Our marine research group works on moorings, harbour walls and shallow reefs. We need a small tethered underwater robot with two gripper claws, which we will build for our own experiments and those of partner groups.

One claw works ahead, in the pilot's view. It grips bars and turns valve handles during a dive. The other works behind the robot with a long reach, on sensors and samples. Their height changes from site to site, but not within a dive. The robot must hover, move sideways, and stand by itself on deck. The water often carries sand.

Students open the robot between dives, so the electronics must be reachable without unplugging any outside cable.

The tether exists: 30 m long, 12 mm thick, with two 4 mm² cores, three signal pairs and a moulded right-angle plug. It may not be bent tighter than 40 mm radius.

| Need | Target or limit |
|---|---|
| Volume | 20 a year |
| Depth, sealing | 20 m, IP68, fresh and sea water |
| Supply at the surface | 48 V, 30 A |
| Power for drives and electronics on board | 960 W |
| Payload in either claw, weighed in water | 1 kg |
| Hauling pull on the tether | 300 N |
| Size, claws in any position | 950 long, 500 wide, 600 high (mm) |
| Mass in air | 13 kg |
| Push ahead, standing still | 80 N |
| Turning a handle, front claw | 180°, 0.5 N m |
| Bars held by the front claw | 15 to 65 mm |
| Unpowered, claws empty | floats, level within 5° |
| Cost of parts and bought units | €6,000 each |

The designer's answer:

**What the water and the tether ask**

At 20 m the water adds 0.2 MPa. The tether pulls with 300 N, about three times the 103 N that a 10.5 kg vehicle weighs. I add one case: the vehicle is set down on its front claw, so about 100 N acts at the jaws. Its wrist's bracket and inserts must still be checked for this.

The tether's 60 m of 4 mm² copper has 0.26 ohm. A converter giving 16 V and 60 A, 960 W, draws about 1,011 W. That is 24.3 A at the 41.6 V that is left, inside the 30 A supply.

**A hull that slides off its electronics**

I use one 6 inch acrylic tube, 165.1 mm outside and 298 long. With its ends it is 344 long and displaces 7.4 litres, most of the lift I need, so I add no float. A 4 inch tube has half the section and would have to be twice as long.

The tube is bored to 155 for the seals, which leaves a 5.05 wall: 0.2 × 82.5 / 5.05 = 3.3 MPa. The 12 mm acrylic window sees 8.6 MPa as a plate supported at its seal. The aluminium stern cap is 10 thick and pocketed to 6, which gives about 34 MPa before the holes concentrate it. Each flange has two radial O-rings and one in its face.

Ports at both ends would shorten some cables, but every opening would then drag cables along. So all thirteen ports are in the stern cap, which also carries the shelf, tray and boards. The tube and window come off ahead.

Converter and speed controllers lose about 66 W. They sit on a bare aluminium angle screwed to the wet cap. Through its 128 × 5 section, 42 mm to the converter's middle, the rise is about 26 K, plus the joints. A probe lets the controller throttle the thrusters.

Three printed clamp rings hold the tube on EPDM liners. They join two 6 mm aluminium rails, and legs of 12.7 tube splay 15° to skids 276 apart. On deck the vehicle stands on the skids' four corner fittings, 133 ahead of the hull's middle and 103 behind, with its centre of mass between them. Rubber should not carry the hauling load, so two feet fix the stern flange to the rails. The pull goes from tether clamp to saddle, cap, flange, feet and rails.

**Six thrusters on 55 A**

Two thrusters ahead and two upright would be cheaper, but could not move the vehicle sideways. I place four level ones at 40° to the hull and two upright ones amidships. These are bought flooded units, 51 N and 24 A each at 16 V. Together they would ask 144 A, so the controller holds their sum under 55 A. Four then get 13.75 A each. Taking thrust as power to the 2/3, that is 35 N each, and 4 × 35 × cos 40° = 107 N ahead at most: two of the four must run in reverse, which gives less.

A second upright pair would control pitch. It would add mass, cost and two more drives to a full hull, so I left it out, but without it the 1 kg payload is missed. It must go in before release, set apart from the first pair along the hull; its place, the float to carry it and room for its ports and controllers have to be worked out. The model still lacks this pair.

**Claws for sandy water**

Both claws share one drive design: a potted NEMA 17 stepper, a Tr8 × 2 screw and a tube that pushes a crosshead. Links turn the jaws by 45° over 19 mm. A sealed motor can would need a shaft seal, which sand wears; these motors run flooded. The screw's lead angle is 5°, so it holds its grip without current.

At stall, 0.4 N m gives 0.4 × 2π / 0.002 × 0.27 = 340 N. I use 200 N. Ball thrust bearings rated 0.8 kN keep that load off the motor's own. At 8 mm/s a stroke takes 2.4 s.

The front claw needs a turning wrist. Turning only the jaws would need a swivel in the push rod, so the whole claw turns, motor included, on its guide tube in two acetal bushes. Its cable only needs slack. A 7-tooth pinion drives a 27-tooth wheel: 0.4 × 27/7 = 1.5 N m at stall. The 0.7 N m I plan for needs 0.18 N m from the motor. Module 3 teeth with 0.8 backlash and 2 mm at the roots let grit pass. Stops allow 100° each way.

The rear claw's height is fixed for each dive, so a hand sets its tilt. One M6 bolt squeezes friction washers; a second M6 screw locks the arm at 0, 20, 40 or 60°. At 24 mm radius it must resist 28 N m, which is 90 N at the jaw tips: 1.17 kN on two 9 mm fans, 11 MPa. A motor would need a large reducer for that.

The front claw's plate is backed by its wheel. The rear one has none, so its plate gets a hub and a rib.

**Making twenty**

Moulds would never pay at this volume. Rings, mounts, forks, jaws and wheel are nylon powder prints in PA12, which takes up little water. The process allows pockets and ribs freely, but the main seats are reamed or drilled, and most threads are brass inserts or nuts. Rails, tray, links, window and rubber liners are laser-cut. Flanges, cap and guide tubes are turned; legs and skids are sawn tube. One flange serves both ends.

**Putting it together**

Shelf, tray and boards are built onto the cap, then the flange, rails, rings and legs. The lower claw passes through its wrist before wheel and jaws go on; thrusters and the upper claw follow. Nine potted penetrators carry the motor cables, whose inner ends fit through hole and nut. The thrusters' cables are tied under the rings' tabs, and the two from the front claw and its wrist are clipped below the bottom rail. The tube goes on last, then the tether's clamp.

For service, the ring screws are slackened, four headless screws at the stern come out, and the tube is drawn ahead.

**Against the brief**

- Depth: acrylic breaks near 70 MPa, the cap yields near 240, and the tube buckles near 1.3 against 0.2; seals to be tested, first under vacuum. Sea water corrodes aluminium round stainless screws, so their insulation must be settled.
- Supply and power: met, 24.3 A and 960 W.
- Payload: missed, because of pitch (next point). The lift itself is there while the hull is level: within the current limit, two upright thrusters give 102 N down and somewhat less up, where they run in reverse. Grip is to be tested. 200 N on the crosshead gives 18 N at the inner end of the rear jaws' teeth, so 1 kg needs friction of 0.27 there, and nearly 0.5 at the tips.
- The weak spot is pitch. The vehicle rights itself with only about 1.9 N m. A full load tips it about 43° in the front claw and 50° in the rear one at its lowest setting. With that arm level, the load lies above the hull's axis and stands the vehicle nearly on end. Only about 0.1 kg is carried within 10° of level, and less with the arm level.
- Hauling, 300 N: each outer saddle screw sees about 430 N and each clamp screw about 270 N. To be proved by a pull test. The clamp guides the tether's axis at 40 mm radius, its inner side at 34. If the limit means that side, which I must ask the group, the curve needs 46. A pull straight aft turns the tether by 90°; an inner wall of 60° would leave 30° of that without a guide, and the tether could bend tighter at the clamp's mouth, so the inner wall of the curve runs on to 90°. The pull test is also to show that the tether lies on this wall. The outer wall ends at 60°, so that a slack tether leaves outboard of the rear claw, whose open jaws would otherwise stand round it at the 20° setting.
- Size: met, about 840 × 438 × 535 at the worst positions.
- Mass: 10.5 kg estimated; to be weighed.
- Push ahead: somewhat under 107 N estimated, to be tested.
- Handle: the drive gives 200° and 0.7 N m; whether the upright thrusters hold the hull still against it is to be tested.
- Bars: about 12 to 74 mm by layout, to be tested.
- Floating level: five sliding steel weights on the skids do the trimming, and sea water takes three more. The margin is only about 0.05 kg, so it is to be tested at every arm setting.
- Opening without unplugging: the cables stay plugged, but the boards stay inside the rings, whose gaps are 73 mm, the power board under the middle one. Access must be worked out.
- Sand: not shown. It can enter the flooded motors and open bearings; shields must be designed and tried.
- Pilot's view: by layout, the bow camera sees the front jaws; to be tested.
- Cost: not costed; quotes must be added up before release. Printing without tools, stock tube, shared claw drives, NEMA 17 steppers and the hand-set tilt serve it.

design.py (build123d, millimetres) builds the pieces and their assembly, and ends with product, the parts list, where each made piece names the folder of its shop programs. Its other words: bodies: what moves as one, the first standing still; joins: how the copies of a body hold; joints: a tree, each at 0 in the pose drawn; stops: copies that meet at the end of a range; loops: pins that close a linkage; couples: gears, screws, belts and cables; cables: drawn only; order: each copy with the way it comes from, and how far; show: about six seconds of the product at work; yearly: how many are made in a year; spec: the ratings, loads, sizes and flows of such a product; drives: what moves each axis; tools: tool points with their payload. Part 1 of 4:

FILE: design.py
"""Tethered underwater vehicle: a 6 inch hull, six thrusters, a skid frame, a tilting claw above and a rolling claw below."""

import math
from functools import cache

from build123d import *


# ---- Fits
PRESS, SLIP, PRINTED_SLIP, EDGE = 0.1, 0.1, 0.3, 0.5

# ---- Hull: its axis runs along y, the window faces -y
TUBE_OD, TUBE_ID = 165.1, 152.4  # 6 inch enclosure tube
TUBE_L = 298
SEAL_BORE, SEAL_BORE_L = 155, 30  # bored 1.3 a side, so that cast tube cleans up
RELIEF_D, RELIEF_L, TUBE_LEAD = 157.2, 10, 3  # the O-rings pass the keepers' holes untouched, and meet their lead-in behind them
TUBE_NOSE = (1.2, 3)  # the outer edge leads the tube into the rings: depth and length
CAP_D, CAP_T = 165, 12
STERN_T = 10
STERN_POCKET, POCKET_Z, POCKET_CORNER = 4, -13, 12  # above the shelf the dry face is pocketed, which keeps the stern light
CAP_PCD, CAP_SCREWS = 151, 10
FLANGE_BORE = 135
FLANGE_MOUTH, FLANGE_HOLLOW, FLANGE_CONE = 150.8, 144.4, (-13, 6)  # two cones lift the bulkhead into the bore
LIP_T, SPIGOT_L, SPIGOT_PLAY = 12, 28, 0.3
SPIGOT_D, SPIGOT_ROOT = SEAL_BORE - SPIGOT_PLAY, RELIEF_D - SPIGOT_PLAY
SEAL_ID, SEAL_CORD = 149, 3.5
GROOVE_D, GROOVE_W, GROOVES = 149.4, 4.2, (16, 22.5)
FACE_SEAL_ID, FACE_SEAL_CORD = 138, 2
FACE_GROOVE_D, FACE_GROOVE_W, FACE_GROOVE_DEEP = 140.4, 2.8, 1.5
CAP_THREAD, KEEPER_THREAD, SHELF_THREAD, FOOT_THREAD = 9.2, 4.8, 6.2, 7.2  # depths of the blind threads
KEEPER_IN, KEEPER_ANGLES = 6, (45, 135, 225, 315)  # headless screws stand as pegs in the tube's wall, and keep the flanges in
CAP_Y = TUBE_L / 2 + LIP_T
PORT_D, TETHER_D, PORT_PITCH, PORT_HEAD, PORT_STEM = 10, 16, 1.5, 16, 17  # M10 and M16 x 1.5 stems, each in a plain hole with a nut on the dry side
PORT_PLAY, PORT_FLAT, PORT_CORNER = 0.3, 6.5, 2.5  # a flat in each M16 hole clocks the tether's socket and the camera
THRUSTER_PORTS = {"vertical": (55, -1), "bow": (48, 27), "stern": (28, 48)}  # x and z, on each side; about 29 apart, for the spanner
MOTOR_PORTS = {"upper": (0, 55), "lower": (-23, -1), "roll": (23, -1)}
VENT_PORT, DEPTH_PORT, TETHER_PORT, CAMERA_PORT = (-30, -46.5), (30, -46.5), (0, -53), (0, 22)
SOCKET_BARREL, SOCKET_SLEEVE, SOCKET_MOUTH, GRIP_D = 20, 16, 28, 25  # the plug's fluted sleeve stands above its two low neighbours, with room for fingers all round
ELBOW_Z, ELBOW_L, TETHER_ANGLE = 37, 28, 20  # the angled plug points at the tether's clamp
CLAMP_W, CLAMP_X, CLAMP_FOOT, CLAMP_HOLES = 17, (43, 66), (37, 10.2), (13, 27)  # the clamp stands on the stern cap, so far from the plug; foot: width and height
HORN_X, HORN_R, HORN_TURN, HORN_WRAP, HORN_WALL = 58, 40, 60, 90, 10  # its horn turns the tether aft at the height of the thrust, outside the open jaws; the outer wall ends at 60 degrees, and the inner one, which takes the pull, at 90
CLAMP_EAR, CLAMP_EAR_D, CLAMP_BOLT = (74, 12), 11, (52, 32)  # heights of the seats of washer and nut
CLAMP_RIBS, CLAMP_RIB_W, CLAMP_BITE = (46, 50.5, 55), 1.5, 0.5  # three ribs bite into the tether's jacket
DOME_D, DOME_Z = 22, 25  # the stern camera, which looks at the upper claw
CABLE_PORTS = [(side * x, z) for x, z in THRUSTER_PORTS.values() for side in (1, -1)] + list(MOTOR_PORTS.values())

# ---- Clamp rings and rails
RING_R, RING_W = 88, 30
MID_RING_W, MID_TAB_W = 60, 50  # the middle ring is wide, for the vertical thrusters' moment
CAP_LINER, SIDE_LINER, LINER_END = 1, 0.5, 2  # the rings' bores clear the tube by their rubber liners, which end so many degrees from each gap
RING_LEAD = (1.5, 3)  # lead-in at both ends of each bore: depth and length
LINER_W = RING_W - 2 * RING_LEAD[1]
RING_Y = 118
EAR_ANGLE, EAR_T, EAR_GAP, EAR_ROOT = 35, 13, 1, 7
EAR_SHIM = (8, 4, 0, EAR_GAP)  # the ears close on a shim, chosen from 0 to 2 so that the ring just hugs the tube; 0.2 N m on each screw, kept by its wave washer
EAR_R, MID_EAR_R, EAR_SCREW_R = 97, 101, 92.5
EAR_HEAD, EAR_NUT = 4.8, 3.9  # seats of washer and nut, from the gap's middle
PAD_W, PAD_Z = 52, 90
TAB_X, TAB_T, TAB_ROOT = 102, 10, 3
TAB_SCREW_X, TAB_SCREW_PITCH = 96, 16
TAB_W, TAB_PIN_PITCH = 44, 34  # two spring pins take the turning moment of an angled thruster
LUG_T, LUG_R = 10, 10
RAIL_T, RAIL_SCREW_X = 6, 16
RAIL_Z = PAD_Z + RAIL_T
TOP_RAIL_Y, BOTTOM_RAIL_Y = (-133, 180), (-200, 163)
RAIL_CORNER, RAIL_EDGE = 2, 0.4  # corners and edges that hands and cables meet are broken
RAIL_SCREW_Y, RAIL_NOTCH = 8, 8  # a key reaches each ear's screw through a notch in the rail
RAIL_WINDOWS, RAIL_WINDOW_W = [(-102, -70), (-48, -16), (16, 102)], 28
FOOT_SCREW_X, FOOT_W = 12, 11  # two feet fix the stern flange to the rails, so that the rings carry no load along the hull
SADDLE_W, SADDLE_T, SADDLE_LIP, SADDLE_PLAY = 62, 5, 10, 0.2
CLIP_Y, CLIP_SIZE, CLIP_CABLE_X, CLIP_SEAT = (-59, 140), (36, 12, 8), 11, 4
UNDER_TABS = {"stern": (98.3, -14.5), "bow": (91.5, -15.5), "vertical": (94.5, -22)}  # x and z of the thrusters' cables
TIE_W, TIE_T, TIE_HEAD, TIE_BRIDGE = 2.5, 1, (5, 3.6, 4.7), [(87.2, -17), (86.8, -19)]  # a tie holds them to a bridge in the ring

# ---- Skid frame
LEG_L, LEG_SPLAY, SKID_X, PIVOT_Z = 188, 15, 138, -50
LEG_OD, LEG_WALL, SKID_OD, SKID_WALL = 12.7, 1.6, 19.05, 1.6  # 1/2 and 3/4 inch tube
SKID_Y = (-325, 145)
SKID_L, SKID_ID, SKID_EDGE = SKID_Y[1] - SKID_Y[0], SKID_OD - 2 * SKID_WALL, 0.4  # both ends are chamfered, inside and out
WEIGHT_D, WEIGHT_BORE, WEIGHT_L = 27, 19.25, 40  # trim weights of 80 g in water slide on the skids; sea water takes three more, amidships
WEIGHTS = {SKID_X: (-304, -263), -SKID_X: (-304, -263, -222)}  # x of each skid, and y of its weights
SOCKET_D, SOCKET_L, SOCKET_BORE, SOCKET_RIBS, RIB_D = 19.5, 64, LEG_OD + PRINTED_SLIP, (32.5, 43.5), 23.5
SOCKET_FLOOR, SOCKET_PIN, LEG_PIN_D, LEG_PIN_L = 18, 54, 3, 18
DRAIN_D, DRAIN_WELL = 2.5, (6, 3.5)  # the tubes flood and drain through the sockets' floors
EYE_W, EYE_SEAT, HEEL_R = 20, 4, 14.1
CORNER_D, CORNER_W = 28, 26
EYE_BLEND, CORNER_BLEND = (17.5, 10, 14), (22.5, 10, 19)  # a socket's diameter at its root, and where it runs out from and to
PINCH_ANGLE, PINCH_R, PINCH_SCREW_R, PINCH_T, PINCH_W, PINCH_HEAD, PINCH_NUT = LEG_SPLAY, 23.5, 18.5, 8, 20, 3, 2.2
PIVOT_X = SKID_X - LEG_L * math.sin(math.radians(LEG_SPLAY))
HULL_Z = CORNER_D / 2 + LEG_L * math.cos(math.radians(LEG_SPLAY)) - PIVOT_Z
FRAME_Y = [y - (LUG_T + EYE_W) / 2 for y in (-RING_Y, RING_Y)]

# ---- Thrusters, T200 size: z runs from the duct's exit toward the tail, the pad faces +x
DUCT_L, DUCT_R, THROAT_R, POD_R, TAIL_Z, NOSE_Z = 44, 47.3, 39, 20, 23.5, -88.5
THRUSTER_PAD, THRUSTER_HOLES, THRUSTER_HOLES_Z = 50.5, 19, -19  # four M3 on a 19 square
THRUSTER_LEAD_Z, STEM_Z = -62, (-51, -25)  # where the cable leaves, and the ends of the bearing tube
PROP_R, PROP_Z, PROP_TWIST, BLADES = 38, (-34, -20), 68, 3
POD_SEAMS, SEAM = (-12, -8.5), 0.25
SKEW, ANGLED_X, ANGLED_Z = 40, 146.5, -16
ANGLED_Y = 167
VERTICAL_X, VERTICAL_Z = 170.5, 18.5
MOUNT_T, MOUNT_W, MOUNT_FOOT, MOUNT_SEAT, VERTICAL_FOOT, VERTICAL_TOP = 7, 38, 9, 4, 10, 16
FOOT_X = RING_R + TAB_ROOT + 0.2
ANGLED_BOLT, VERTICAL_BOLT = (5.5, -6.6), (5.5, -6)  # heights of the seats of screw and nut
VERTICAL_BOLTS = [(x, y) for x in (TAB_SCREW_X, 106.5) for y in (-18, 18)]  # two rows on a lap that runs out to the mount's plate
VERTICAL_BACK = VERTICAL_X - THRUSTER_PAD - MOUNT_T

# ---- Claws: z runs from the motor plate's back toward the jaws
MOTOR_S, MOTOR_L, MOTOR_CAP, MOTOR_HOLES, MOTOR_PILOT, SHAFT_D, SHAFT_FLAT = 42.3, 38, 9, 31, 22, 5, 2  # NEMA 17
CLAW_SHAFT_L, ROLL_SHAFT_L = 14, 24
PLUG_SIZE = (16, 7, 9)
REAR_RECESS, REAR_THREAD = (10.2, 0.5), 4.5  # the claw motors' rear shafts end in M5
PILOT_H, FRONT_RECESS = 2, (16, 1.4)  # the recess in the pilot: diameter, and height of its floor
THRUST_D, THRUST_H, THRUST_RACE, THRUST_BALL = 10, 4, 1.2, 2  # a ball bearing F5-10M at each end of the motor keeps pull and push off its own bearings
ARM_W, ARM_H, PRONG_T, BACK_T, BACK_HOLE, BACK_SEAT, POST_SEAT = 63, 43, 10, 7, 14, 2.6, 4
PRONG_X, ARM_BEVEL = (ARM_W - PRONG_T) / 2, 4
MOTOR_Z = BACK_T + MOTOR_L
CUFF_Z, CUFF_GROW, PRONG_Z = (46, 50, 65), 1.6, 52
PEG_D, PEG_L = 3.4, 4
FORK_BASE_Z, COLLAR_Z, HUB_END_Z = (135, 142), 150, (172, 177)
COLLAR_D, HUB_D, HUB_END_D, RIB_T = 34, 30, 41, 6
HUB_STEP_Z, HUB_HOLE_D, HUB_HOLE_R, FORK_BEVEL = 157, 3, 17, (5, 7)
COUPLING_D, COUPLING_Z, COUPLING_PINS, COUPLING_PIN_D = 14, (47.5, 69.5), (53.5, 64.5), 2
COUPLING_WELL, COUPLING_FLOOR = THRUST_D + 0.6, MOTOR_Z + FRONT_RECESS[1] + THRUST_H  # the coupling's skirt covers the front thrust bearing
SCREW_D, SCREW_LEAD, SCREW_L = 8, 2, 60  # Tr8 x 2
NUT_FLANGE, NUT_FLATS, NUT_FLANGE_T, NUT_BARREL, NUT_L = 22, 13, 3.5, 10.2, 10
HOLDER_D, HOLDER_Z, HOLDER_ANGLE, HOLDER_SCREW_Z, HOLDER_SEAT, HOLDER_BOSS = 26, (72, 96), 45, 89.5, 10.7, (11, 13.8)
NUT_PLATE_D, NUT_PLATE_T, NUT_PLATE_LUG = 23, 2, 3
PUSH_OD, PUSH_ID, PUSH_Z = 12.7, 8.5, (85, 289)  # 1/2 inch tube
STROKE, OVERTRAVEL = 19, 1.5  # the slot runs on past shut, so that the screw takes up the linkage's play
STOP_PIN_D, STOP_PIN_Z, SLOT_W = 4, 164, 4.2
GUIDE_SEAT, NOSE_SEAT, GUIDE_ID, GUIDE_Z = 22, 21, 14, (155, 257.5)
GUIDE_OD, GUIDE_NOSE = GUIDE_SEAT - SLIP, NOSE_SEAT - SLIP
BUSH_OD, BUSH_ID, BUSH_L, BUSH_FLANGE, BUSH_FLANGE_T = 16, 13, 5, 19, 1.5
BARB, BARB_L, UNDERCUT_D, UNDERCUT = 0.15, 1.3, 16.6, (3.5, 5.5)  # a bush's barb springs into an undercut
PLATE_Z, PLATE_T, PLATE_W, PLATE_WAIST, PLATE_MID_W, PLATE_HOLES = 240, 6, 100, 35, 68, (60, 34)
PLATE_HOLE_D, PLATE_SEAM = 3.4, 2.5
PLATE_BOSS_D, PLATE_BOSS_L, PLATE_SCREW_Z, PLATE_SEAT = 27, 7.5, 249.5, 13
PLATE_HUB_D, PLATE_HUB_L = 30, 8  # on the back of the upper plate
PLATE_RIB_W, PLATE_RIB_T, PLATE_RIB_BLEND = 96, 10, 6
ANCHOR_X, ANCHOR_Z = 44.5, 252  # the links' fixed pins
PIVOT_SPAN, CROSSHEAD_Z, CROSSHEAD_SIZE, CROSSHEAD_SLOT_X = 60, 278, 20, 17
CROSSHEAD_HEAD, CROSSHEAD_NUT = 9, 7.8  # seats of screws and nuts, from its middle
HEEL = (21, 20.5)  # a shut jaw's link pin, from its pivot
LINK_W, LINK_T, TAPPED_LINK_T, LINK_KNEE = 10, 3, 4, (16, 4.8)
LINK_L = math.dist((ANCHOR_X, ANCHOR_Z), (PIVOT_SPAN / 2 + HEEL[0], CROSSHEAD_Z + HEEL[1]))
JAW_T, TONGUE_T, TONGUE_X, JAW_BOSS, HEEL_BOSS = 10, 6, 14.8, 9, 5.5
SLEEVE_OD, SLEEVE_ID, PIVOT_HOLE, PIVOT_PLAY = 6, 4.2, 6.2, 0.4
JAW_OUTLINE = [(8, 0), (17, 10), (24, 17), (22.5, 25.6), (2, 28), (-3, 34), (-3, 37), (1, 45), (1, 55), (-27, 55), (-27, 32), (-28, 19), (-16, 16), (-10, 10), (-8.5, 0)]
JAW_WINDOW = [(-23, 26), (-19, 22), (-10, 20.5), (-2, 23), (-6, 29), (-20, 30.5)]
JAW_SEAT_Y, JAW_SEAT_T, TANG_Y, TANG_T, TIP_SCREWS = (36, 55), 15, 44, 8, [(-20.5, 49.5), (-6.5, 49.5)]
TANG_X, TIP_END, TIP_NOSE_R = (-27, -1), 183, 6.5
TIP_FLANK = [(1, 55.2), (-15, 118), (-22.5, TIP_END)]
TIP_LENS, TIP_TEETH = (67, 97, 6), (100, 4.5, 18, 1.4)  # lens: from, to, depth; teeth: from, pitch, count, depth
GRIP_T, GRIP_DEEP, GRIP_PROUD = 6, 4, 1.8  # the teeth are a rubber strip in a groove; the last one is nylon, and ends the stroke
HOOK_BACK, HOOK_FINGER = [(33, 3), (45, 38), (35, 70), (10, 88)], [(9, 83), (18, 73), (21.5, 61)]  # standing open
HOOK_PALM = [(21.5, 48), (9, 45), (-2, 37), (0, 16)]  # thumb and finger make a vee that clamps from 12 to 74 across
HOOK_LAP, HOOK_BEVEL = [HOOK_PALM[0], (60, 28), (60, 100), (0, 100), (0, 60)], 2
MAGNET_D, MAGNET_L, HOME_MAGNET_X, HOME_MAGNET_Z = 6, 4, 12.6, 77
HOME_SIZE, HOME_CHIP, HOME_Z = (4, 24, 6), 3, HOME_MAGNET_Z + STROKE - 1  # the switch trips before the jaws are wide open

# ---- Tilt of the upper claw
HINGE_Z, ARM_SLANT, TILT_RANGE = 131, 30, 60
HINGE_Y, HINGE_OFFSET, HINGE_ALONG = 156, 33, 151
BARREL_D, BARREL_W, WASHER_T, CHEEK_X, CHEEK_T, CLEVIS_L, CLEVIS_ROOT = 20, 48, 2, 28, 10, 48, 9
CLEVIS_SCREW_PITCH, CLEVIS_SEAT, HINGE_BORE = 32, 4, 6 + PRINTED_SLIP
HINGE_SEAT_X, HINGE_WELL, HINGE_WASHER = 30.3, 15.5, (14, 6.4, 0, 1.2)  # 0.8 kN in the bolt gives 1.7 N m of friction, which holds the arm while it is set
LOCK_R, LOCK_ANGLE, LOCK_STEP, LOCK_RIM = 24, 180, 20, 6.5  # a screw through both cheeks and two fans of holes locks the tilt against 28 N m
LOCK_FAN_T, LOCK_FAN_FROM, LOCK_BOSS, LOCK_SEAT_X, LOCK_TURNS = 9, 95, 16, 32, 63
LUG_SCREW_AT, GUIDE_BRIDGE = (16.5, 166), (20, 14, 5, 3)  # bridge: width at its foot and top, height, thickness
STOP_W, STOP_SECTOR, STOP_R, STOP_PIN_AT = 12, (262, 312), (11, 20.5, 24), (5, -21)  # the sector is measured from +y about +x
STOP_BRACKET_W, STOP_BRACKET_Y, STOP_BRACKET_TOP, STOP_FLOOR = 29, (-8, 18), -12, 3
CLEVIS_TOP = RAIL_Z + SADDLE_T - HINGE_Z

# ---- Roll of the lower claw
ROLL_Z, ROLL_RANGE = -148, 100
ROLL_PEG_R, ROLL_LUG_R, ROLL_LUG_H = 21, (17, 25), 6.5  # a screw's head on the wheel meets a lug of the side plate at both ends
LOWER_Y = 21
MODULE, PRESSURE_ANGLE, BACKLASH, ROOT_ROOM = 3, 25, 0.4, 2  # coarse teeth, each thinned by the backlash, with round roots that pass sand
WHEEL_TEETH, WHEEL_W, PINION_TEETH, PINION_W = 27, 8, 7, 9
PINION_SHIFT, PINION_ADDENDUM = 0.375, 0.8  # in modules: no undercut, and a contact ratio of 1.16
WHEEL_TIP, PINION_TIP = MODULE * (WHEEL_TEETH / 2 + 1 - PINION_SHIFT), MODULE * (PINION_TEETH / 2 + PINION_ADDENDUM + PINION_SHIFT)
CENTRES, MESH_ANGLE = MODULE * (WHEEL_TEETH + PINION_TEETH) / 2, 20
WHEEL_HUB_D, WHEEL_MAGNET_R, PINION_HUB_D, PINION_HUB_L, PINION_Z = 30, 29, 18, 9, 230
WHEEL_HOLES, WHEEL_SEAT = (40, 26), 5.6  # the heads of the wheel's screws are sunk, and pass the side plate's lug
BRACKET_Z, BRACKET_PLATE_T, BRACKET_NECK, BRACKET_BARREL, BRACKET_WEB = (179.4, 220.5), 5.5, 45, 36, 10.5
BRACKET_ARM, BRACKET_SLOT, BRACKET_SEAT, BRACKET_SCREWS_Z = 77.5, 6, 1.5, (187, 211)
ROLL_BUSH_OD, ROLL_BUSH_ID, ROLL_BUSH_L, ROLL_FLANGE, ROLL_FLANGE_T, END_PLAY = 25, 22.2, 12, 30, 2, 0.4  # shut in between fork and wheel
HALL_D, HALL_L, ROLL_HALL_Z = 6, 20, 228.5
SIDE_PLATE_T, SIDE_PLATE_SCREW_Y = 4, 33
SIDE_PLATE_OUTLINE = [(10, 38.5), (-8, 38.5), (-21, 25), (-40, 25), (-40, -24), (10, -24), (19, -8), (19, 8), (10, 22)]
WHEEL_HUB_L = PLATE_Z - WHEEL_W - (BRACKET_Z[1] + ROLL_FLANGE_T + END_PLAY)

# ---- Inside the hull
SHELF_Z, SHELF_SIZE, SHELF_T, SHELF_BEVEL = -14, (128, 100, 20), 5, 30  # it leads 66 W from converter and speed controllers to the wet cap, with a rise of 40 K
SHELF_SCREWS_X, SHELF_SCREW_Z, TRAY_SCREWS_X, TRAY_SCREW_Y = (-30, 0, 30), -27, (-36, 0, 36), 68
TRAY_Z, TRAY_T, TRAY_W, TRAY_Y = SHELF_Z - SHELF_T, 3, 122, (-149, 85)
TRAY_WINDOWS = [(0, -95, 88, 74), (0, -10, 70, 32), (-36, 38, 38, 36), (36, 38, 38, 36)]  # x, y, width, length
GROMMETS, GROMMET_HOLE, GROMMET_BORE, GROMMET_D, GROMMET_LIP = [(0, 48), (4, -41)], 20, 15, 25, 2
CONVERTER_SIZE, CONVERTER_Y, CONVERTER_HOLES, CONVERTER_EAR, CONVERTER_TERMINALS = (116.8, 61, 12.7), 118.5, (106.7, 50.8), 3.8, (86, 10)  # a full brick
ESC_SIZE, ESC_X, ESC_Y, ESC_SCREW_PITCH, ESC_HOLDER_H = (17, 36, 8), (51, 32.5, 14), 92, 22, 12.5
BULLET_PIN, BULLET_SLEEVE, BULLET_PITCH = (3.5, 7), (4.2, 12), 4.5  # diameter and length; each plug passes through a port and its nut
BOARD_T, STANDOFF_L, BUS_VOLTS, BUS_AMPS = 1.6, 6, 16, 60
CONTROL_SIZE, CONTROL_Y, CONTROL_HOLES = (116, 95), -97.5, [(x, y) for x in (-52, 52) for y in (-41.5, 41.5)]
POWER_SIZE, POWER_Y, POWER_HOLES = (122, 70), 3, [(-52, -29), (52, -29), (-42, 7), (42, 7), (0, 27)]
POWER_INLETS, POWER_LINK, POWER_OUTLET_Y = [(41, -25), (26, -25)], (-30, -29), 27  # plus and minus
TERMINAL_S, TERMINAL_H, TERMINAL_STUD = 10, 4, 8  # REDCUBE M4 stud terminal
TERMINAL_PIN, TERMINAL_SPAN, TERMINAL_HOLE = (1.1, 2.5), 8.87, 1.85  # its nine solder pins: side and length, span, and hole
BUS_LUG_W, BUS_LUG_T, BUS_LUG_REACH, BUS_LUG_H = 9, 1.2, 12, 16
XT60_PITCH, XT60_SOCKET, XT60_PLUG = 7.2, 16, 12  # the heights of an upright socket, and of its plug above that
CONTROL_PLUGS = {"supply": (-41, 41), "upper": (0, 29), "lower": (-30, 29), "roll": (30, 29), "tether": (46.5, -8), "stern camera": (49, 5), "inlet": (-51, 20),
                 "depth": (30, -41), "camera": (8, -41), "heat": (-12, -41), "leak": (-26, -41), "stern leak": (-40, -41)}
SIGNAL_PLUGS_X, SIGNAL_PLUG_Y = (30, 18, 6), 41
BULKHEAD_D, BULKHEAD_T, BULKHEAD_Y, BULKHEAD_RIM, BULKHEAD_LEAD = 134.4, 3, -159, 8, 2.5
BULKHEAD_FOOT, BULKHEAD_SCREWS = (31, 47, 26, 5), [(-38, -141), (38, -141)]  # foot: from x, to x, length, thickness
CAMERA_S, CAMERA_HOLES, CAMERA_BACK, LENS_D = 32, 26, 17, 14
CAMERA_Z, CAMERA_TILT = -46, 25  # low and tilted down, it sees from 15 degrees above the horizon to the pins of the lower jaws
LENS_SLOT_W, LENS_SLOT_L = 18, 4  # it looks through a slot whose walls are square to the bulkhead
PROBE_Z, PROBE_TURN, PROBE_SIZE, HEAT_PROBE_X, HEAT_PROBE_SIZE = -63.5, -17, (14, 6, 3), -20, (10, 6, 2.5)
BOARD_Z = TRAY_Z + STANDOFF_L

# ---- Fasteners: head diameter and height, nut flats and height, clearance holes
PAN = {2.2: (4.2, 1.8), 3: (5.6, 2.4), 4: (8, 3.1)}
SOCKET_HEAD = {3: (5.5, 2.5), 4: (7, 3), 6: (10, 5)}  # diameter and key
NUT = {3: (5.5, 2.4), 4: (7, 3.2), 5: (8, 2.5), 6: (10, 5.2), 10: (16, 5)}  # M5 and M10 are thin nuts
PANEL_NUT_D = 16  # thread, major diameter
PANEL_NUT_PITCH = 1.5  # thread pitch
PANEL_NUT_AF = 19  # width across flats
PANEL_NUT_T = 2.8  # thickness
CLEAR = {2.2: 2.5, 3: 3.4, 4: 4.5, 6: 6.6}
PITCH, RUN_OUT = {3: 0.5, 4: 0.7, 5: 0.8, 6: 1}, 1.6  # a tap drill runs so many pitches past its thread
SUNK_HEAD, TAPPING_PILOT, WAVE_WASHER, EAR_WASHER, PLAIN_WASHER = 2.24, 1.7, (9, 4.3, 0, 0.5), (7, 3.2, 0, 0.5), (9, 4.3, 0, 0.8)
TETHER_CABLE, THRUSTER_CABLE, PHASE_CORE, MOTOR_CABLE, SWITCH_CABLE, BEND = 12, 6, 2.4, 5, 3, 3.3  # the bends' radius, in diameters

UP = (Align.CENTER, Align.CENTER, Align.MIN)
FLIP, HALF_TURN = Rot(180, 0, 0), Rot(0, 0, 180)
CUT = Mode.SUBTRACT
ON_WASHER, WASHER_WELL = Pos(0, 0, PLAIN_WASHER[-1]), PLAIN_WASHER[0] + 0.5


# ================================================================ Features
def polar(r, angle):
    return r * math.cos(math.radians(angle)), r * math.sin(math.radians(angle))


def grid(across, along):
    return [(x * across / 2, y * along / 2) for x in (-1, 1) for y in (-1, 1)]


def seat(at, way):
    """The place of a screw's head or a nut: its z points away from the work."""
    return Plane(origin=at, z_dir=way).location


def radial(r, angle, z):
    return Pos(0, 0, z) * Rot(0, 0, angle) * Rot(0, 90, 0) * Pos(0, 0, r)


def rod(d, z0, z1, at=(Location(),), mode=Mode.ADD):
    with Locations(*at), Locations((0, 0, min(z0, z1))):
        Cylinder(d / 2, abs(z1 - z0), align=UP, mode=mode)


def hole(d, z0, z1, at=(Location(),)):
    rod(d, z0, z1, at, CUT)


def block(x, y, z, mode=Mode.ADD, at=(Location(),)):
    with Locations(*at), Locations((sum(x) / 2, sum(y) / 2, sum(z) / 2)):
        Box(abs(x[1] - x[0]), abs(y[1] - y[0]), abs(z[1] - z[0]), mode=mode)


def both(size):
    return -size / 2, size / 2


def prism(sketch, z0, z1, plane=Plane.XY, mode=Mode.ADD):
    """Extrudes a sketch along a plane's normal, from z0 to z1."""
    extrude(plane.offset(z0) * sketch, amount=z1 - z0, dir=plane.z_dir, mode=mode)


def outline(points, r=0):
    with BuildSketch() as sketch:
        Polygon(*points, align=None)
        if r:
            fillet(sketch.vertices(), r)
    return sketch.sketch


def hexagon(flats):
    return outline([polar(flats / math.sqrt(3), a) for a in range(30, 390, 60)])


def rounded(width, height, r, at=(0, 0)):
    with BuildSketch() as sketch, Locations(at):
        RectangleRounded(width, height, r)
    return sketch.sketch


def slot(length, width, at=(0, 0), angle=0):
    """A slot whose ends' centres are length apart."""
    with BuildSketch() as sketch, Locations(at):
        SlotCenterToCenter(length, width, rotation=angle)
    return sketch.sketch


def turned(profile, mode=Mode.ADD):
    """Revolves a list of (radius, z) about z."""
    revolve(Plane.XZ * outline(profile), Axis.Z, mode=mode)


def cone(d0, d1, z0, z1, at=(Location(),), mode=CUT):
    with Locations(*at), Locations((0, 0, z0)):
        Cone(d0 / 2, d1 / 2, z1 - z0, align=UP, mode=mode)


def lead_in(d, at, size=EDGE):
    """Chamfers the mouth of a bore."""
    cone(d, d + 2 * size, -size, 0, at)


def screw_hole(m, grip, at, head=0, above=20):
    """A clearance hole under each seat, and a counterbore over it."""
    hole(CLEAR[m], 0, -grip, at)
    if head:
        hole(head, 0, above, at)


def sunk_hole(m, grip, at, above=0):
    head = SUNK_HEAD * m
    hole(CLEAR[m], 0, -grip, at)
    cone(CLEAR[m], head, (CLEAR[m] - head) / 2, 0, at)
    if above:
        hole(head, 0, above, at)


def blind_thread(m, depth, at):
    """A tapped hole, and the tap drill's run beyond it."""
    hole(m, 0, -depth, at)
    hole(m - PITCH[m], 0, -depth - RUN_OUT * PITCH[m], at)


def nut_pocket(m, at, depth=6):
    for place in at:
        prism(hexagon(NUT[m][0] + PRINTED_SLIP), 0, depth, Plane(place), CUT)


def insert_hole(m, length, at):
    hole(m + 1, 0, -length - 1, at)


def corners_at(sketch, radius):
    """The corners of a sketch that lie on a circle about its origin."""
    return [v for v in sketch.vertices() if abs(math.hypot(v.X, v.Y) - radius) < 1e-3 and abs(v.Y) > 1e-3]


# ================================================================ Standard parts
def shank(m, length):
    rod(m, 0, 0.12 * m - length)
    cone(0.76 * m, m, -length, 0.12 * m - length, mode=Mode.ADD)


@cache
def make_pan_screw(m, length):
    d, high = PAN[m]
    with BuildPart() as screw:
        rod(d, 0, high)
        fillet(screw.edges().sort_by(Axis.Z)[-1], 0.55 * high)
        shank(m, length)
        for turn in (0, 90):
            block(both(0.55 * d), both(0.14 * d), (0.45 * high, high), CUT, [Rot(0, 0, turn)])
    return screw.part


@cache
def make_cap_screw(m, length):
    d, key = SOCKET_HEAD[m]
    with BuildPart() as screw:
        rod(d, 0, m)
        chamfer(screw.edges().sort_by(Axis.Z)[-1], 0.09 * m)
        shank(m, length)
        prism(hexagon(key), 0.45 * m, m, mode=CUT)
    return screw.part


@cache
def make_sunk_screw(m, length):
    with BuildPart() as screw:
        cone(m, SUNK_HEAD * m, (1 - SUNK_HEAD) * m / 2, 0, mode=Mode.ADD)
        shank(m, length)
        prism(hexagon((m + 1) / 2), -0.44 * m, 0, mode=CUT)
    return screw.part


@cache
def make_set_screw(m, length):
    with BuildPart() as screw:
        shank(m, length)
        prism(hexagon(m / 2), -0.39 * m, 0, mode=CUT)
    return screw.part


@cache
def make_nut(m, locking=0):
    flats, high = NUT[m]
    with BuildPart() as nut:
        rod(1.16 * flats, 0, high)
        chamfer(nut.edges().filter_by(GeomType.CIRCLE), 0.06 * flats)
        prism(hexagon(flats), 0, high, mode=Mode.INTERSECT)
        if locking:
            cone(0.94 * flats, 0.8 * flats, high, locking, mode=Mode.ADD)
        hole(m, 0, high + locking)
    return nut.part


def make_panel_nut_nut():
    r, c = PANEL_NUT_D / 2, 0.2 * PANEL_NUT_PITCH  # thread drawn at its major diameter, with a small lead-in
    rise = 0.052 * PANEL_NUT_AF  # the corners are turned off at 30 degrees on the outer face
    with BuildPart() as nut:
        with BuildSketch(Plane.XZ):
            with BuildLine():
                Polyline((r + c, 0), (0.58 * PANEL_NUT_AF, 0), (0.58 * PANEL_NUT_AF, PANEL_NUT_T - rise), (0.49 * PANEL_NUT_AF, PANEL_NUT_T), (r + c, PANEL_NUT_T), (r, PANEL_NUT_T - c), (r, c), close=True)
            make_face()
        revolve(axis=Axis.Z)
        with BuildSketch():
            RegularPolygon(PANEL_NUT_AF / 2, 6, major_radius=False)
        extrude(amount=PANEL_NUT_T, mode=Mode.INTERSECT)
    return nut.part


@cache
def make_ring(outside, bore, z0, z1):
    """A heat-set insert or a washer."""
    with BuildPart() as ring:
        rod(outside, z0, z1)
        hole(bore, z0, z1)
    return ring.part


def make_insert(m, length):
    return make_ring(m + 1, m, -length, 0)


@cache
def make_o_ring(bore, cord):
    with BuildPart() as ring:
        Torus((bore + cord) / 2, cord / 2)
    return ring.part


@cache
def make_spring_pin(d, length):
    with BuildPart() as pin:
        Cylinder(d / 2, length)
        chamfer(pin.edges().filter_by(GeomType.CIRCLE), 0.1 * d)
        hole(0.6 * d, *both(length))
        block(both(0.12 * d), (-d, 0), both(length), CUT)
    return pin.part


@cache
def make_magnet():
    with BuildPart() as magnet:
        rod(MAGNET_D, 0, MAGNET_L)
        chamfer(magnet.edges().filter_by(GeomType.CIRCLE), 0.15)
    return magnet.part


@cache
def make_grommet():
    with BuildPart() as grommet:
        rod(GROMMET_D, 0, GROMMET_LIP, [Location(), Pos(0, 0, -TRAY_T) * FLIP])
        fillet(grommet.edges(), 0.4 * GROMMET_LIP)
        rod(GROMMET_HOLE, 0, -TRAY_T)
        hole(GROMMET_BORE, GROMMET_LIP, -TRAY_T - GROMMET_LIP)
    return grommet.part


@cache
def make_home_switch():
    """It senses through its face on x = 0, toward -x; the lead leaves toward -y."""
    thick, length, width = HOME_SIZE
    with BuildPart() as switch:
        block((0, thick), (HOME_CHIP - length, HOME_CHIP), both(width))
        chamfer(switch.edges().filter_by(Axis.Y), 0.4)
    return switch.part


@cache
def make_roll_switch():
    with BuildPart() as switch:
        rod(HALL_D, 0, -HALL_L)
        chamfer(switch.edges().filter_by(GeomType.CIRCLE), 0.5)
    return switch.part


@cache
def make_standoff():
    with BuildPart() as standoff:
        prism(hexagon(NUT[3][0]), 0, STANDOFF_L)
        shank(3, STANDOFF_L)
        hole(3, STANDOFF_L, 1.5)
    return standoff.part


# ================================================================ Hull
def keeper_seats(r, z):
    return [radial(r, angle, z) for angle in KEEPER_ANGLES]


def cap_seats(z):
    return [Pos(*polar(CAP_PCD / 2, 90 + k * 360 / CAP_SCREWS), z) for k in range(CAP_SCREWS)]


def foot_seats(y, z):
    return [turn * seat((x, y, z), (0, 1, 0)) for turn in (Location(), HALF_TURN) for x in (-FOOT_SCREW_X, FOOT_SCREW_X)]


FOOT_HOLES = foot_seats(CAP_D / 2 - EDGE, LIP_T / 2)


def seal_seat():
    """The bore at one end of the tube, from the face inward."""
    end, relief, r = TUBE_L / 2, RELIEF_D / 2, SEAL_BORE / 2
    return [(relief + EDGE, end), (relief, end - EDGE), (relief, end - RELIEF_L), (r, end - RELIEF_L - TUBE_LEAD), (r, end - SEAL_BORE_L), (TUBE_ID / 2 - EDGE, end - SEAL_BORE_L - 5)]


def tube_nose():
    return [(TUBE_OD / 2 - TUBE_NOSE[0], TUBE_L / 2), (TUBE_OD / 2, TUBE_L / 2 - TUBE_NOSE[1])]


@cache
def make_hull_tube():
    end, nose, bore = TUBE_L / 2, tube_nose(), seal_seat()
    with BuildPart() as tube:
        turned([(0, end), *nose, *((r, -z) for r, z in reversed(nose)), (0, -end)])
        hole(TUBE_ID, -end, end)
        turned([(0, end), *bore, *((r, -z) for r, z in reversed(bore)), (0, -end)], CUT)
        for z in both(TUBE_L - 2 * KEEPER_IN):
            screw_hole(3, 8, keeper_seats(TUBE_OD / 2 + 0.5, z))
    return tube.part


def flange_profile():
    """The outside, from the spigot's end to the lip's face, and the bore the same way."""
    bore, hollow, spigot, root, lip = (d / 2 for d in (FLANGE_BORE, FLANGE_HOLLOW, SPIGOT_D, SPIGOT_ROOT, CAP_D))
    return ([(spigot - 0.8, -SPIGOT_L), (spigot, 1.5 - SPIGOT_L), (spigot, -RELIEF_L), (root, 1.5 - RELIEF_L), (root, 0), (lip - EDGE, 0), (lip, EDGE), (lip, LIP_T - EDGE), (lip - EDGE, LIP_T)],
            [(FLANGE_MOUTH / 2, -SPIGOT_L), (hollow, GROOVE_SPANS[1][0]), (hollow, FLANGE_CONE[0]), (bore, FLANGE_CONE[1]), (bore, LIP_T - EDGE), (bore + EDGE, LIP_T)])


GROOVE_SPANS = [(-middle - GROOVE_W / 2, GROOVE_W / 2 - middle) for middle in GROOVES]


@cache
def make_flange():
    """One piece serves both ends; only the stern one has feet."""
    outside, bore = flange_profile()
    with BuildPart() as flange:
        turned(outside + bore[::-1])
        for span in GROOVE_SPANS:
            add(make_ring(CAP_D, GROOVE_D, *span), mode=CUT)
        add(make_ring(FACE_GROOVE_D + FACE_GROOVE_W, FACE_GROOVE_D - FACE_GROOVE_W, LIP_T - FACE_GROOVE_DEEP, LIP_T), mode=CUT)
        blind_thread(4, CAP_THREAD, cap_seats(LIP_T))
        blind_thread(3, KEEPER_THREAD, keeper_seats(SPIGOT_ROOT / 2, -KEEPER_IN))
        blind_thread(4, FOOT_THREAD, FOOT_HOLES)
    return flange.part


@cache
def make_window():
    with BuildPart() as window:
        rod(CAP_D, 0, CAP_T)
        screw_hole(4, CAP_T, cap_seats(CAP_T))
    return window.part


def cap_holes(ports, z):
    """The cap faces aft, so its x runs against the vehicle's."""
    return [Pos(-x, up, z) for x, up in ports]


SMALL_SEATS = cap_holes([*CABLE_PORTS, VENT_PORT, DEPTH_PORT], STERN_T)
LARGE_SEATS = [at * Rot(0, 0, turn) for at, turn in zip(cap_holes([TETHER_PORT, CAMERA_PORT], STERN_T), (180 - TETHER_ANGLE, 90))]  # x points to the flat
TETHER_SEAT = LARGE_SEATS[0]
CLAMP_FEET = [Pos(sum(CLAMP_X) / 2 + x, y) for x, y in grid(*CLAMP_HOLES)]
CLAMP_EARS = [Pos(CLAMP_EAR[0], side * CLAMP_EAR[1]) for side in (-1, 1)]
SHELF_HOLES = [Pos(x, SHELF_SCREW_Z) * FLIP for x in SHELF_SCREWS_X]


def dry_side(port):
    return port * Pos(0, 0, (STERN_POCKET if port.position.Y > POCKET_Z else 0) - STERN_T) * FLIP


def cap_pocket():
    with BuildSketch() as sketch:
        Circle(FLANGE_BORE / 2)
        with Locations((0, POCKET_Z)):
            Rectangle(CAP_D, CAP_D, align=(Align.CENTER, Align.MAX), mode=CUT)
        fillet(corners_at(sketch, FLANGE_BORE / 2), POCKET_CORNER)
    return sketch.sketch


def flatted_hole():
    with BuildSketch() as sketch:
        Circle((TETHER_D + PORT_PLAY) / 2)
        with Locations((PORT_FLAT + PORT_PLAY / 2, 0)):
            Rectangle(TETHER_D, TETHER_D, align=(Align.MIN, Align.CENTER), mode=CUT)
        fillet([v for v in sketch.vertices() if v.X > 0], PORT_CORNER)
    return sketch.sketch


@cache
def make_stern_cap():
    """z = 0 is the dry face."""
    with BuildPart() as cap:
        rod(CAP_D, 0, STERN_T)
        chamfer(cap.edges().filter_by(GeomType.CIRCLE), EDGE)
        prism(cap_pocket(), 0, STERN_POCKET, mode=CUT)
        screw_hole(4, STERN_T, cap_seats(STERN_T))
        hole(PORT_D + PORT_PLAY, 0, -STERN_T, SMALL_SEATS)
        for place in LARGE_SEATS:
            prism(flatted_hole(), -STERN_T, 0, Plane(place), CUT)
        blind_thread(4, SHELF_THREAD, [TETHER_SEAT * foot for foot in CLAMP_FEET])
        blind_thread(4, SHELF_THREAD, SHELF_HOLES)
    return cap.part


def port_body(thread, flats, high):
    """A hexagon on a threaded stem, with a groove for its O-ring."""
    prism(hexagon(flats), 0, high)
    shank(thread, PORT_STEM)
    if thread == TETHER_D:
        block((PORT_FLAT, thread), both(thread), (-PORT_STEM, 0), CUT)
    add(make_ring(thread + 5.2, thread + 1.3, 0, 1.15), mode=CUT)


@cache
def make_penetrator():
    with BuildPart() as penetrator:  # potted round its cable
        port_body(PORT_D, 17, 8)
        cone(15, 12, 8, PORT_HEAD, mode=Mode.ADD)
    return penetrator.part


@cache
def make_vent():
    with BuildPart() as vent:
        port_body(PORT_D, 17, 6)
        rod(15, 6, 14)
        chamfer(vent.edges().sort_by(Axis.Z)[-1], 1)
    return vent.part


@cache
def make_depth_sensor():
    with BuildPart() as sensor:
        port_body(PORT_D, 17, 8)
        hole(4, 6, 8)
    return sensor.part


TETHER_POLES = {3: [Pos(x, 0) for x in (-3.5, 3.5)], 1: [Pos(x, y) for x in (-2.2, 0, 2.2) for y in (-4, 4)]}  # two for power and six for signals, by their diameter


@cache
def make_tether_socket():
    with BuildPart() as socket:
        port_body(TETHER_D, 23, 8)
        rod(SOCKET_BARREL, 8, SOCKET_MOUTH)
        hole(15, SOCKET_SLEEVE, SOCKET_MOUTH)
        block(both(2), (6, 8), (SOCKET_SLEEVE, SOCKET_MOUTH - 1))  # key
        for d, poles in TETHER_POLES.items():
            rod(d, SOCKET_SLEEVE, SOCKET_MOUTH - 3, poles)
    return socket.part


@cache
def make_tether_plug():
    """Its locking sleeve screws onto the socket; the tether leaves toward +x."""
    with BuildPart() as plug:
        rod(18, SOCKET_MOUTH, ELBOW_Z + 10)
        fillet(plug.edges().sort_by(Axis.Z)[-1], 2)
        rod(GRIP_D, SOCKET_SLEEVE, SOCKET_MOUTH + 1)
        hole(3, SOCKET_SLEEVE, SOCKET_MOUTH + 1, [Pos(*polar(GRIP_D / 2 + 0.8, a)) for a in range(15, 360, 30)])  # flutes
        cone(15, TETHER_CABLE + 2, 0, ELBOW_L, [Pos(0, 0, ELBOW_Z) * Rot(0, 90, 0)], Mode.ADD)
        add(make_ring(SOCKET_BARREL, 14.8, SOCKET_SLEEVE, SOCKET_MOUTH), mode=CUT)
        block(both(2.2), (5.9, 8), (SOCKET_SLEEVE, SOCKET_MOUTH), CUT)
        for d, poles in TETHER_POLES.items():
            hole(d, SOCKET_SLEEVE, SOCKET_MOUTH - 2, poles)
    return plug.part


def on_horn(outward, turn):
    """The x and z of a point so far outside the tether's axis, and so far round its bend."""
    x, z = polar(HORN_R + outward, turn - 90)
    return HORN_X + x, ELBOW_Z + HORN_R + z


def horn_mouth(turn):
    """Flares the end of a wall that guides the tether so far round."""
    x, z = on_horn(0, turn)
    cone(TETHER_CABLE - 1, TETHER_CABLE + 2.5, -4, 0, [Pos(x, 0, z) * Rot(0, 90 - turn, 0)])


@cache
def whole_clamp():
    """Saddle and cover as one; the origin lies where the socket's axis meets the cap."""
    (near, far), (width, high), (head, nut) = CLAMP_X, CLAMP_FOOT, CLAMP_BOLT
    along = Pos(0, 0, ELBOW_Z) * Rot(0, 90, 0)
    with BuildSketch(Plane(along).offset(HORN_X)) as groove:
        Circle(TETHER_CABLE / 2)
    with BuildPart() as clamp:
        prism(outline([(near, 0), (far, 0), (far, high + 4), on_horn(HORN_WALL, HORN_TURN), on_horn(-EDGE, HORN_TURN), on_horn(-EDGE, HORN_WRAP), on_horn(-HORN_WALL, HORN_WRAP), (near, ELBOW_Z + HORN_WALL)]), *both(CLAMP_W), Plane.XZ)
        fillet([edge for edge in clamp.edges().filter_by(Plane.XZ) if edge.length > 3 * HORN_WALL and edge.center().X > near + 1], 4)
        prism(rounded(far - near, width, 5, ((near + far) / 2, 0)), 0, high)
        rod(CLAMP_EAR_D, nut - NUT[4][1], head, CLAMP_EARS)
        hole(TETHER_CABLE, near, HORN_X, [along])
        revolve(groove.sketch, Axis((HORN_X, 0, ELBOW_Z + HORN_R), (0, -1, 0)), HORN_WRAP + 5, mode=CUT)
        for x in CLAMP_RIBS:
            add(along * Pos(0, 0, x) * make_ring(TETHER_CABLE + 1, TETHER_CABLE - 2 * CLAMP_BITE, *both(CLAMP_RIB_W)))
        horn_mouth(HORN_WRAP)
        screw_hole(4, high, [foot * Pos(0, 0, high) for foot in CLAMP_FEET])
        screw_hole(4, head - nut, [ear * Pos(0, 0, head) for ear in CLAMP_EARS], WASHER_WELL)
        nut_pocket(4, [ear * Pos(0, 0, nut) * Rot(180, 0, 30) for ear in CLAMP_EARS], 15)
    return clamp.part


def cover_side():
    """All that lies aft of the tether's axis."""
    with BuildSketch() as sketch, Locations((HORN_X, ELBOW_Z + HORN_R)):
        Circle(HORN_R)
        Rectangle(HORN_X, 2 * HORN_R, align=(Align.MAX, Align.CENTER))
    return sketch.sketch


@cache
def make_tether_saddle():
    with BuildPart() as saddle:
        add(whole_clamp())
        prism(cover_side(), *both(2 * CLAMP_FOOT[0]), Plane.XZ, CUT)
        horn_mouth(HORN_TURN)
    return saddle.part


@cache
def make_tether_clamp():
    with BuildPart() as cover:
        add(whole_clamp())
        prism(cover_side(), *both(2 * CLAMP_FOOT[0]), Plane.XZ, Mode.INTERSECT)
    return cover.part


@cache
def make_stern_camera():
    with BuildPart() as camera:
        port_body(TETHER_D, 23, 8)
        rod(DOME_D, 8, DOME_Z)
        chamfer(camera.edges().sort_by(Axis.Z)[-1], 1)
        with Locations((0, 0, DOME_Z)):
            Sphere(DOME_D / 2 - 2)
    return camera.part


# ================================================================ Rings and rails
EARS = [Rot(0, 0, turn + side * EAR_ANGLE) for turn in (0, 180) for side in (-1, 1)]


def ear_seat(k, offset):
    """A seat on ear k, so far from the gap toward the ring's cap (+) or side (-)."""
    toward = -1 if k % 2 == 0 else 1
    return EARS[k] * Pos(toward * offset, EAR_SCREW_R) * Rot(0, math.copysign(90, toward * offset), 0)


def band_with(bumps, root):
    """The ring's circle with blocks (place, width, length from the axis) that blend into it."""
    with BuildSketch() as sketch:
        Circle(RING_R)
        for place, width, length in bumps:
            with Locations(place):
                Rectangle(width, length, align=(Align.CENTER, Align.MIN))
        fillet(corners_at(sketch, RING_R), root)
    return sketch.sketch


def ring_segment(width, ear_r, ears):
    """Band and ears of a ring, between the gaps of the two ears named."""
    prism(band_with([(EARS[k], EAR_T, ear_r) for k in ears], EAR_ROOT), *both(width))

def part_at_gaps(width, ears, cap):
    r, end, (deep, long) = TUBE_OD / 2 + (CAP_LINER if cap else SIDE_LINER), width / 2, RING_LEAD
    turned([(0, -end), (r + deep, -end), (r, long - end), (r, end - long), (r + deep, end), (0, end)], CUT)
    for k in ears:
        keep = (-1 if k % 2 == 0 else 1) * (1 if cap else -1)
        block((keep * EAR_GAP / 2, -keep * 2 * RING_R), both(4 * RING_R), both(2 * width), CUT, [EARS[k]])
    screw_hole(3, 2 * EAR_T, [ear_seat(k, EAR_HEAD) for k in ears], EAR_WASHER[0] + PRINTED_SLIP, 8)
    nut_pocket(3, [ear_seat(k, -EAR_NUT) for k in ears])


PAD_SEATS = [seat((side * RAIL_SCREW_X, PAD_Z, side * RAIL_SCREW_Y), (0, 1, 0)) for side in (-1, 1)]
TAB_BOLTS, TAB_PINS = both(TAB_SCREW_PITCH), both(TAB_PIN_PITCH)


@cache
def make_ring_cap(width=RING_W, ear_r=EAR_R):
    with BuildPart() as cap:
        ring_segment(width, ear_r, (0, 1))
        prism(band_with([(Location(), PAD_W, PAD_Z)], TAB_ROOT), *both(width))
        part_at_gaps(width, (0, 1), True)
        insert_hole(4, 6, PAD_SEATS)
    return cap.part


def make_middle_cap():
    return make_ring_cap(MID_RING_W, MID_EAR_R)


LINER_ARCS = {CAP_LINER: 2 * (EAR_ANGLE - LINER_END), SIDE_LINER: 2 * (90 - EAR_ANGLE - LINER_END)}


@cache
def make_liner(thick):
    """A strip that lies on the tube, with its middle on +x."""
    arc, r = LINER_ARCS[thick], TUBE_OD / 2
    with BuildSketch(Plane.XZ.rotated((0, 0, -arc / 2))) as section, Locations((r + thick / 2, 0)):
        Rectangle(thick, LINER_W)
    with BuildPart() as liner:
        revolve(section.sketch, Axis.Z, arc)
    return liner.part


def make_cap_liner():
    return make_liner(CAP_LINER)


def make_side_liner():
    return make_liner(SIDE_LINER)


def tab(width, middle, reach=TAB_X):
    with BuildSketch() as sketch:
        with Locations(Rot(0, 0, 180)):
            Circle(RING_R)
        with Locations((0, middle)):
            Rectangle(reach, TAB_T, align=(Align.MIN, Align.CENTER))
        fillet([v for v in sketch.vertices() if 0 < v.X < reach - 1], TAB_ROOT)
    prism(sketch.sketch, *both(width))


BUNDLE = ("vertical", "stern", "bow")


def tie_loop(cables, play=0):
    """The strap of a tie round the cables named and the ring's bridge."""
    centres = outline([*TIE_BRIDGE, *(UNDER_TABS[name] for name in cables)])
    with BuildSketch() as loop:
        offset(centres, THRUSTER_CABLE / 2 + TIE_T + play)
        offset(centres, THRUSTER_CABLE / 2 - play, mode=CUT)
    return loop.sketch


@cache
def make_cable_tie(cables):
    (x, z), (length, high, width) = UNDER_TABS[cables[0]], TIE_HEAD
    with BuildPart() as tie:
        prism(tie_loop(cables), *both(TIE_W))
        prism(rounded(length, high, 0.5, (x + 1, z - (THRUSTER_CABLE + high) / 2 - EDGE)), *both(width))
    return tie.part


@cache
def make_ring_side():
    with BuildSketch() as lug:
        Circle(RING_R)
        Polygon((50, PIVOT_Z - LUG_R), (PIVOT_X, PIVOT_Z - LUG_R), Vector(PIVOT_X, PIVOT_Z) + polar(LUG_R, 70), (70, -32), align=None)
        fillet([v for v in corners_at(lug, RING_R) if v.Y > PIVOT_Z], 8)
        with Locations((PIVOT_X, PIVOT_Z)):
            Circle(LUG_R)
    with BuildPart() as side:
        ring_segment(RING_W, EAR_R, (0, 3))
        tab(RING_W, -TAB_T / 2)
        block((FOOT_X - TAB_ROOT, TAB_X), (-TAB_T, 0), both(TAB_W))
        prism(lug.sketch, *both(LUG_T))
        part_at_gaps(RING_W, (0, 3), False)
        prism(tie_loop(BUNDLE, PRINTED_SLIP), *both(TIE_W + 1), mode=CUT)
        screw_hole(4, LUG_T, [Pos(PIVOT_X, PIVOT_Z, LUG_T / 2)])
        screw_hole(4, TAB_T, [Pos(TAB_SCREW_X, 0, z) * Rot(-90, 0, 0) for z in TAB_BOLTS])
        nut_pocket(4, [Pos(TAB_SCREW_X, ANGLED_BOLT[1], z) * Rot(90, 0, 0) for z in TAB_BOLTS])
        hole(LEG_PIN_D, 0, TAB_T, [Pos(TAB_SCREW_X, 0, z) * Rot(90, 0, 0) for z in TAB_PINS])
    return side.part


@cache
def make_middle_side():
    with BuildPart() as side:
        ring_segment(MID_RING_W, MID_EAR_R, (0, 3))
        tab(MID_TAB_W, TAB_T / 2, VERTICAL_BACK - PRINTED_SLIP)
        part_at_gaps(MID_RING_W, (0, 3), False)
        prism(tie_loop(BUNDLE[-1:], PRINTED_SLIP), *both(TIE_W + 1), mode=CUT)
        screw_hole(4, TAB_T, [Pos(x, VERTICAL_BOLT[0], z) * Rot(-90, 0, 0) for x, z in VERTICAL_BOLTS], WASHER_WELL)
    return side.part


@cache
def make_flange_foot():
    with BuildPart() as foot:
        block(both(PAD_W), (CAP_D / 4, PAD_Z), both(FOOT_W))
        hole(CAP_D, *both(FOOT_W))
        screw_hole(4, PAD_Z / 4, foot_seats(PAD_Z, 0)[:2])
        screw_hole(4, 2, [seat((0, PAD_Z, FOOT_Y - STOP_SCREW[1]), (0, 1, 0))])  # room for the stop screw's tip
    return foot.part


RING_STATIONS, FOOT_Y = (-RING_Y, RING_Y, 0), CAP_Y - LIP_T / 2
TOP_RAIL_SCREWS = [(side * RAIL_SCREW_X, y - side * RAIL_SCREW_Y) for y in RING_STATIONS for side in (-1, 1)]
BOTTOM_RAIL_SCREWS = [(-x, y) for x, y in TOP_RAIL_SCREWS]
FOOT_SCREWS = [(x, FOOT_Y) for x in (-FOOT_SCREW_X, FOOT_SCREW_X)]
CLEVIS_SCREWS = [(x, HINGE_Y + y) for x, y in grid(2 * RAIL_SCREW_X, CLEVIS_SCREW_PITCH)]
STOP_SCREW = (0, HINGE_Y + STOP_PIN_AT[0])
BRACKET_SCREWS = [(x, LOWER_Y - z) for z in BRACKET_SCREWS_Z for x in (-RAIL_SCREW_X, RAIL_SCREW_X)]


def rail_shape(ends):
    with BuildSketch() as shape:
        add(rounded(PAD_W, ends[1] - ends[0], RAIL_CORNER, (0, sum(ends) / 2)))
        for at in [(x, y) for x in both(PAD_W) for y in RING_STATIONS]:
            add(slot(RAIL_NOTCH, RAIL_NOTCH, at), mode=CUT)
        for front, rear in RAIL_WINDOWS:
            add(rounded(RAIL_WINDOW_W, rear - front, 6, (0, (front + rear) / 2)), mode=CUT)
    return shape.sketch


def rail_plate(ends):
    """Outline and windows are chamfered on both faces."""
    with BuildPart() as plate:
        prism(rail_shape(ends), 0, RAIL_T)
        chamfer(plate.edges().filter_by(Plane.XY), RAIL_EDGE)
    return plate.part


@cache
def make_top_rail():
    with BuildPart() as rail:
        add(rail_plate(TOP_RAIL_Y))
        screw_hole(4, RAIL_T, [Pos(*at, RAIL_T) for at in TOP_RAIL_SCREWS])
        sunk_hole(4, RAIL_T, [Pos(*at, RAIL_T) for at in FOOT_SCREWS])
        hole(4, 0, RAIL_T, [Pos(*at) for at in (*CLEVIS_SCREWS, STOP_SCREW)])
    return rail.part


@cache
def make_bottom_rail():
    with BuildPart() as rail:
        add(rail_plate(BOTTOM_RAIL_Y))
        sunk_hole(4, RAIL_T, [Pos(*at) * FLIP for at in BOTTOM_RAIL_SCREWS + FOOT_SCREWS])
        sunk_hole(4, RAIL_T, [Pos(*at, RAIL_T) for at in BRACKET_SCREWS])
        hole(4, 0, RAIL_T, [Pos(0, y) for y in CLIP_Y])
    return rail.part


@cache
def make_cable_clip():
    width, length, high = CLIP_SIZE
    with BuildPart() as clip:
        prism(rounded(width, length, 3), 0, high)
        chamfer(clip.edges().group_by(Axis.Z)[-1], 1)
        for x in (-CLIP_CABLE_X, CLIP_CABLE_X):
            prism(slot(MOTOR_CABLE, MOTOR_CABLE + 0.2, (x, 0), 90), *both(length), Plane.XZ, CUT)
        screw_hole(4, high, [Pos(0, 0, CLIP_SEAT)], 7.5)
    return clip.part


# ================================================================ Skid frame
def socket_arm(angle):
    """The place of a socket that points so far round from +x; its own x lies in the frame's plane."""
    return Rot(0, 0, angle) * Rot(0, 90, 0) * Rot(0, 0, 90)


PIN_IN_SOCKET = Pos(0, 0, SOCKET_PIN) * Rot(0, 90, 0)
CORNER_ARMS = [socket_arm(180), socket_arm(90 + LEG_SPLAY)]
PINCH_SEATS = [Rot(0, 0, PINCH_ANGLE) * Pos(PINCH_SCREW_R, y) * Rot(turn, 0, 0) for y, turn in ((PINCH_HEAD, -90), (-PINCH_NUT, 90))]


@cache
def ribbed_socket(root, blend_from, blend_to):
    r, rib = SOCKET_D / 2, RIB_D / 2
    with BuildPart() as socket:
        turned([(0, 0), (root / 2, 0), (root / 2, blend_from), (r, blend_to), (r, SOCKET_L), (0, SOCKET_L)])
        fillet(socket.edges().sort_by(Axis.Z)[-1], 2.2)
        for z in SOCKET_RIBS:
            turned([(r - 1, z - 3), (r, z - 3), (r + 0.8, z - 1.6), (rib - 0.4, z - 1.6), (rib, z - 1.1), (rib, z + 1.1), (rib - 0.4, z + 1.6), (r + 0.8, z + 1.6), (r, z + 3), (r - 1, z + 3)])
        hole(SOCKET_BORE, SOCKET_FLOOR, SOCKET_L)
        lead_in(SOCKET_BORE, [Pos(0, 0, SOCKET_L)])
        hole(LEG_PIN_D, *both(RIB_D), [PIN_IN_SOCKET])
        hole(DRAIN_WELL[0], SOCKET_FLOOR - DRAIN_WELL[1], SOCKET_FLOOR)
        hole(DRAIN_D, *both(RIB_D), [Pos(0, 0, SOCKET_FLOOR - DRAIN_WELL[1] / 2) * Rot(0, 90, 0)])
    return socket.part


@cache
def make_leg_socket():
    with BuildPart() as socket:
        rod(2 * LUG_R, *both(EYE_W))
        chamfer(socket.edges().filter_by(GeomType.CIRCLE), 0.6)
        add(socket_arm(-90 + LEG_SPLAY) * ribbed_socket(*EYE_BLEND))
        heel = outline([(LUG_R - 1, 9), (LUG_R - 0.4, 9), (HEEL_R, 4), (HEEL_R, -4), (LUG_R - 0.4, -9), (LUG_R - 1, -9)])
        revolve(Rot(0, 0, 120) * (Plane.XZ * heel), Axis.Z, 105)
        screw_hole(4, EYE_W, [turn * Pos(0, 0, EYE_SEAT) for turn in (Location(), FLIP)], 7.5)
    return socket.part


@cache
def make_corner():
    with BuildPart() as corner:
        rod(CORNER_D, *both(CORNER_W))
        fillet(corner.edges().filter_by(GeomType.CIRCLE), 1.8)
        for arm in CORNER_ARMS:
            add(arm * ribbed_socket(*CORNER_BLEND))
        prism(Rot(0, 0, PINCH_ANGLE) * rounded(PINCH_R, PINCH_T, 1, (PINCH_R / 2, 0)), *both(PINCH_W))
        hole(SKID_OD, *both(CORNER_W))
        lead_in(SKID_OD, [turn * Pos(0, 0, CORNER_W / 2) for turn in (Location(), FLIP)])
        block((0, PINCH_R), both(EAR_GAP), both(CORNER_W), CUT, [Rot(0, 0, PINCH_ANGLE)])
        screw_hole(3, PINCH_T, PINCH_SEATS[:1], PAN[3][0] + 0.5, 6)
        nut_pocket(3, PINCH_SEATS[1:])
    return corner.part
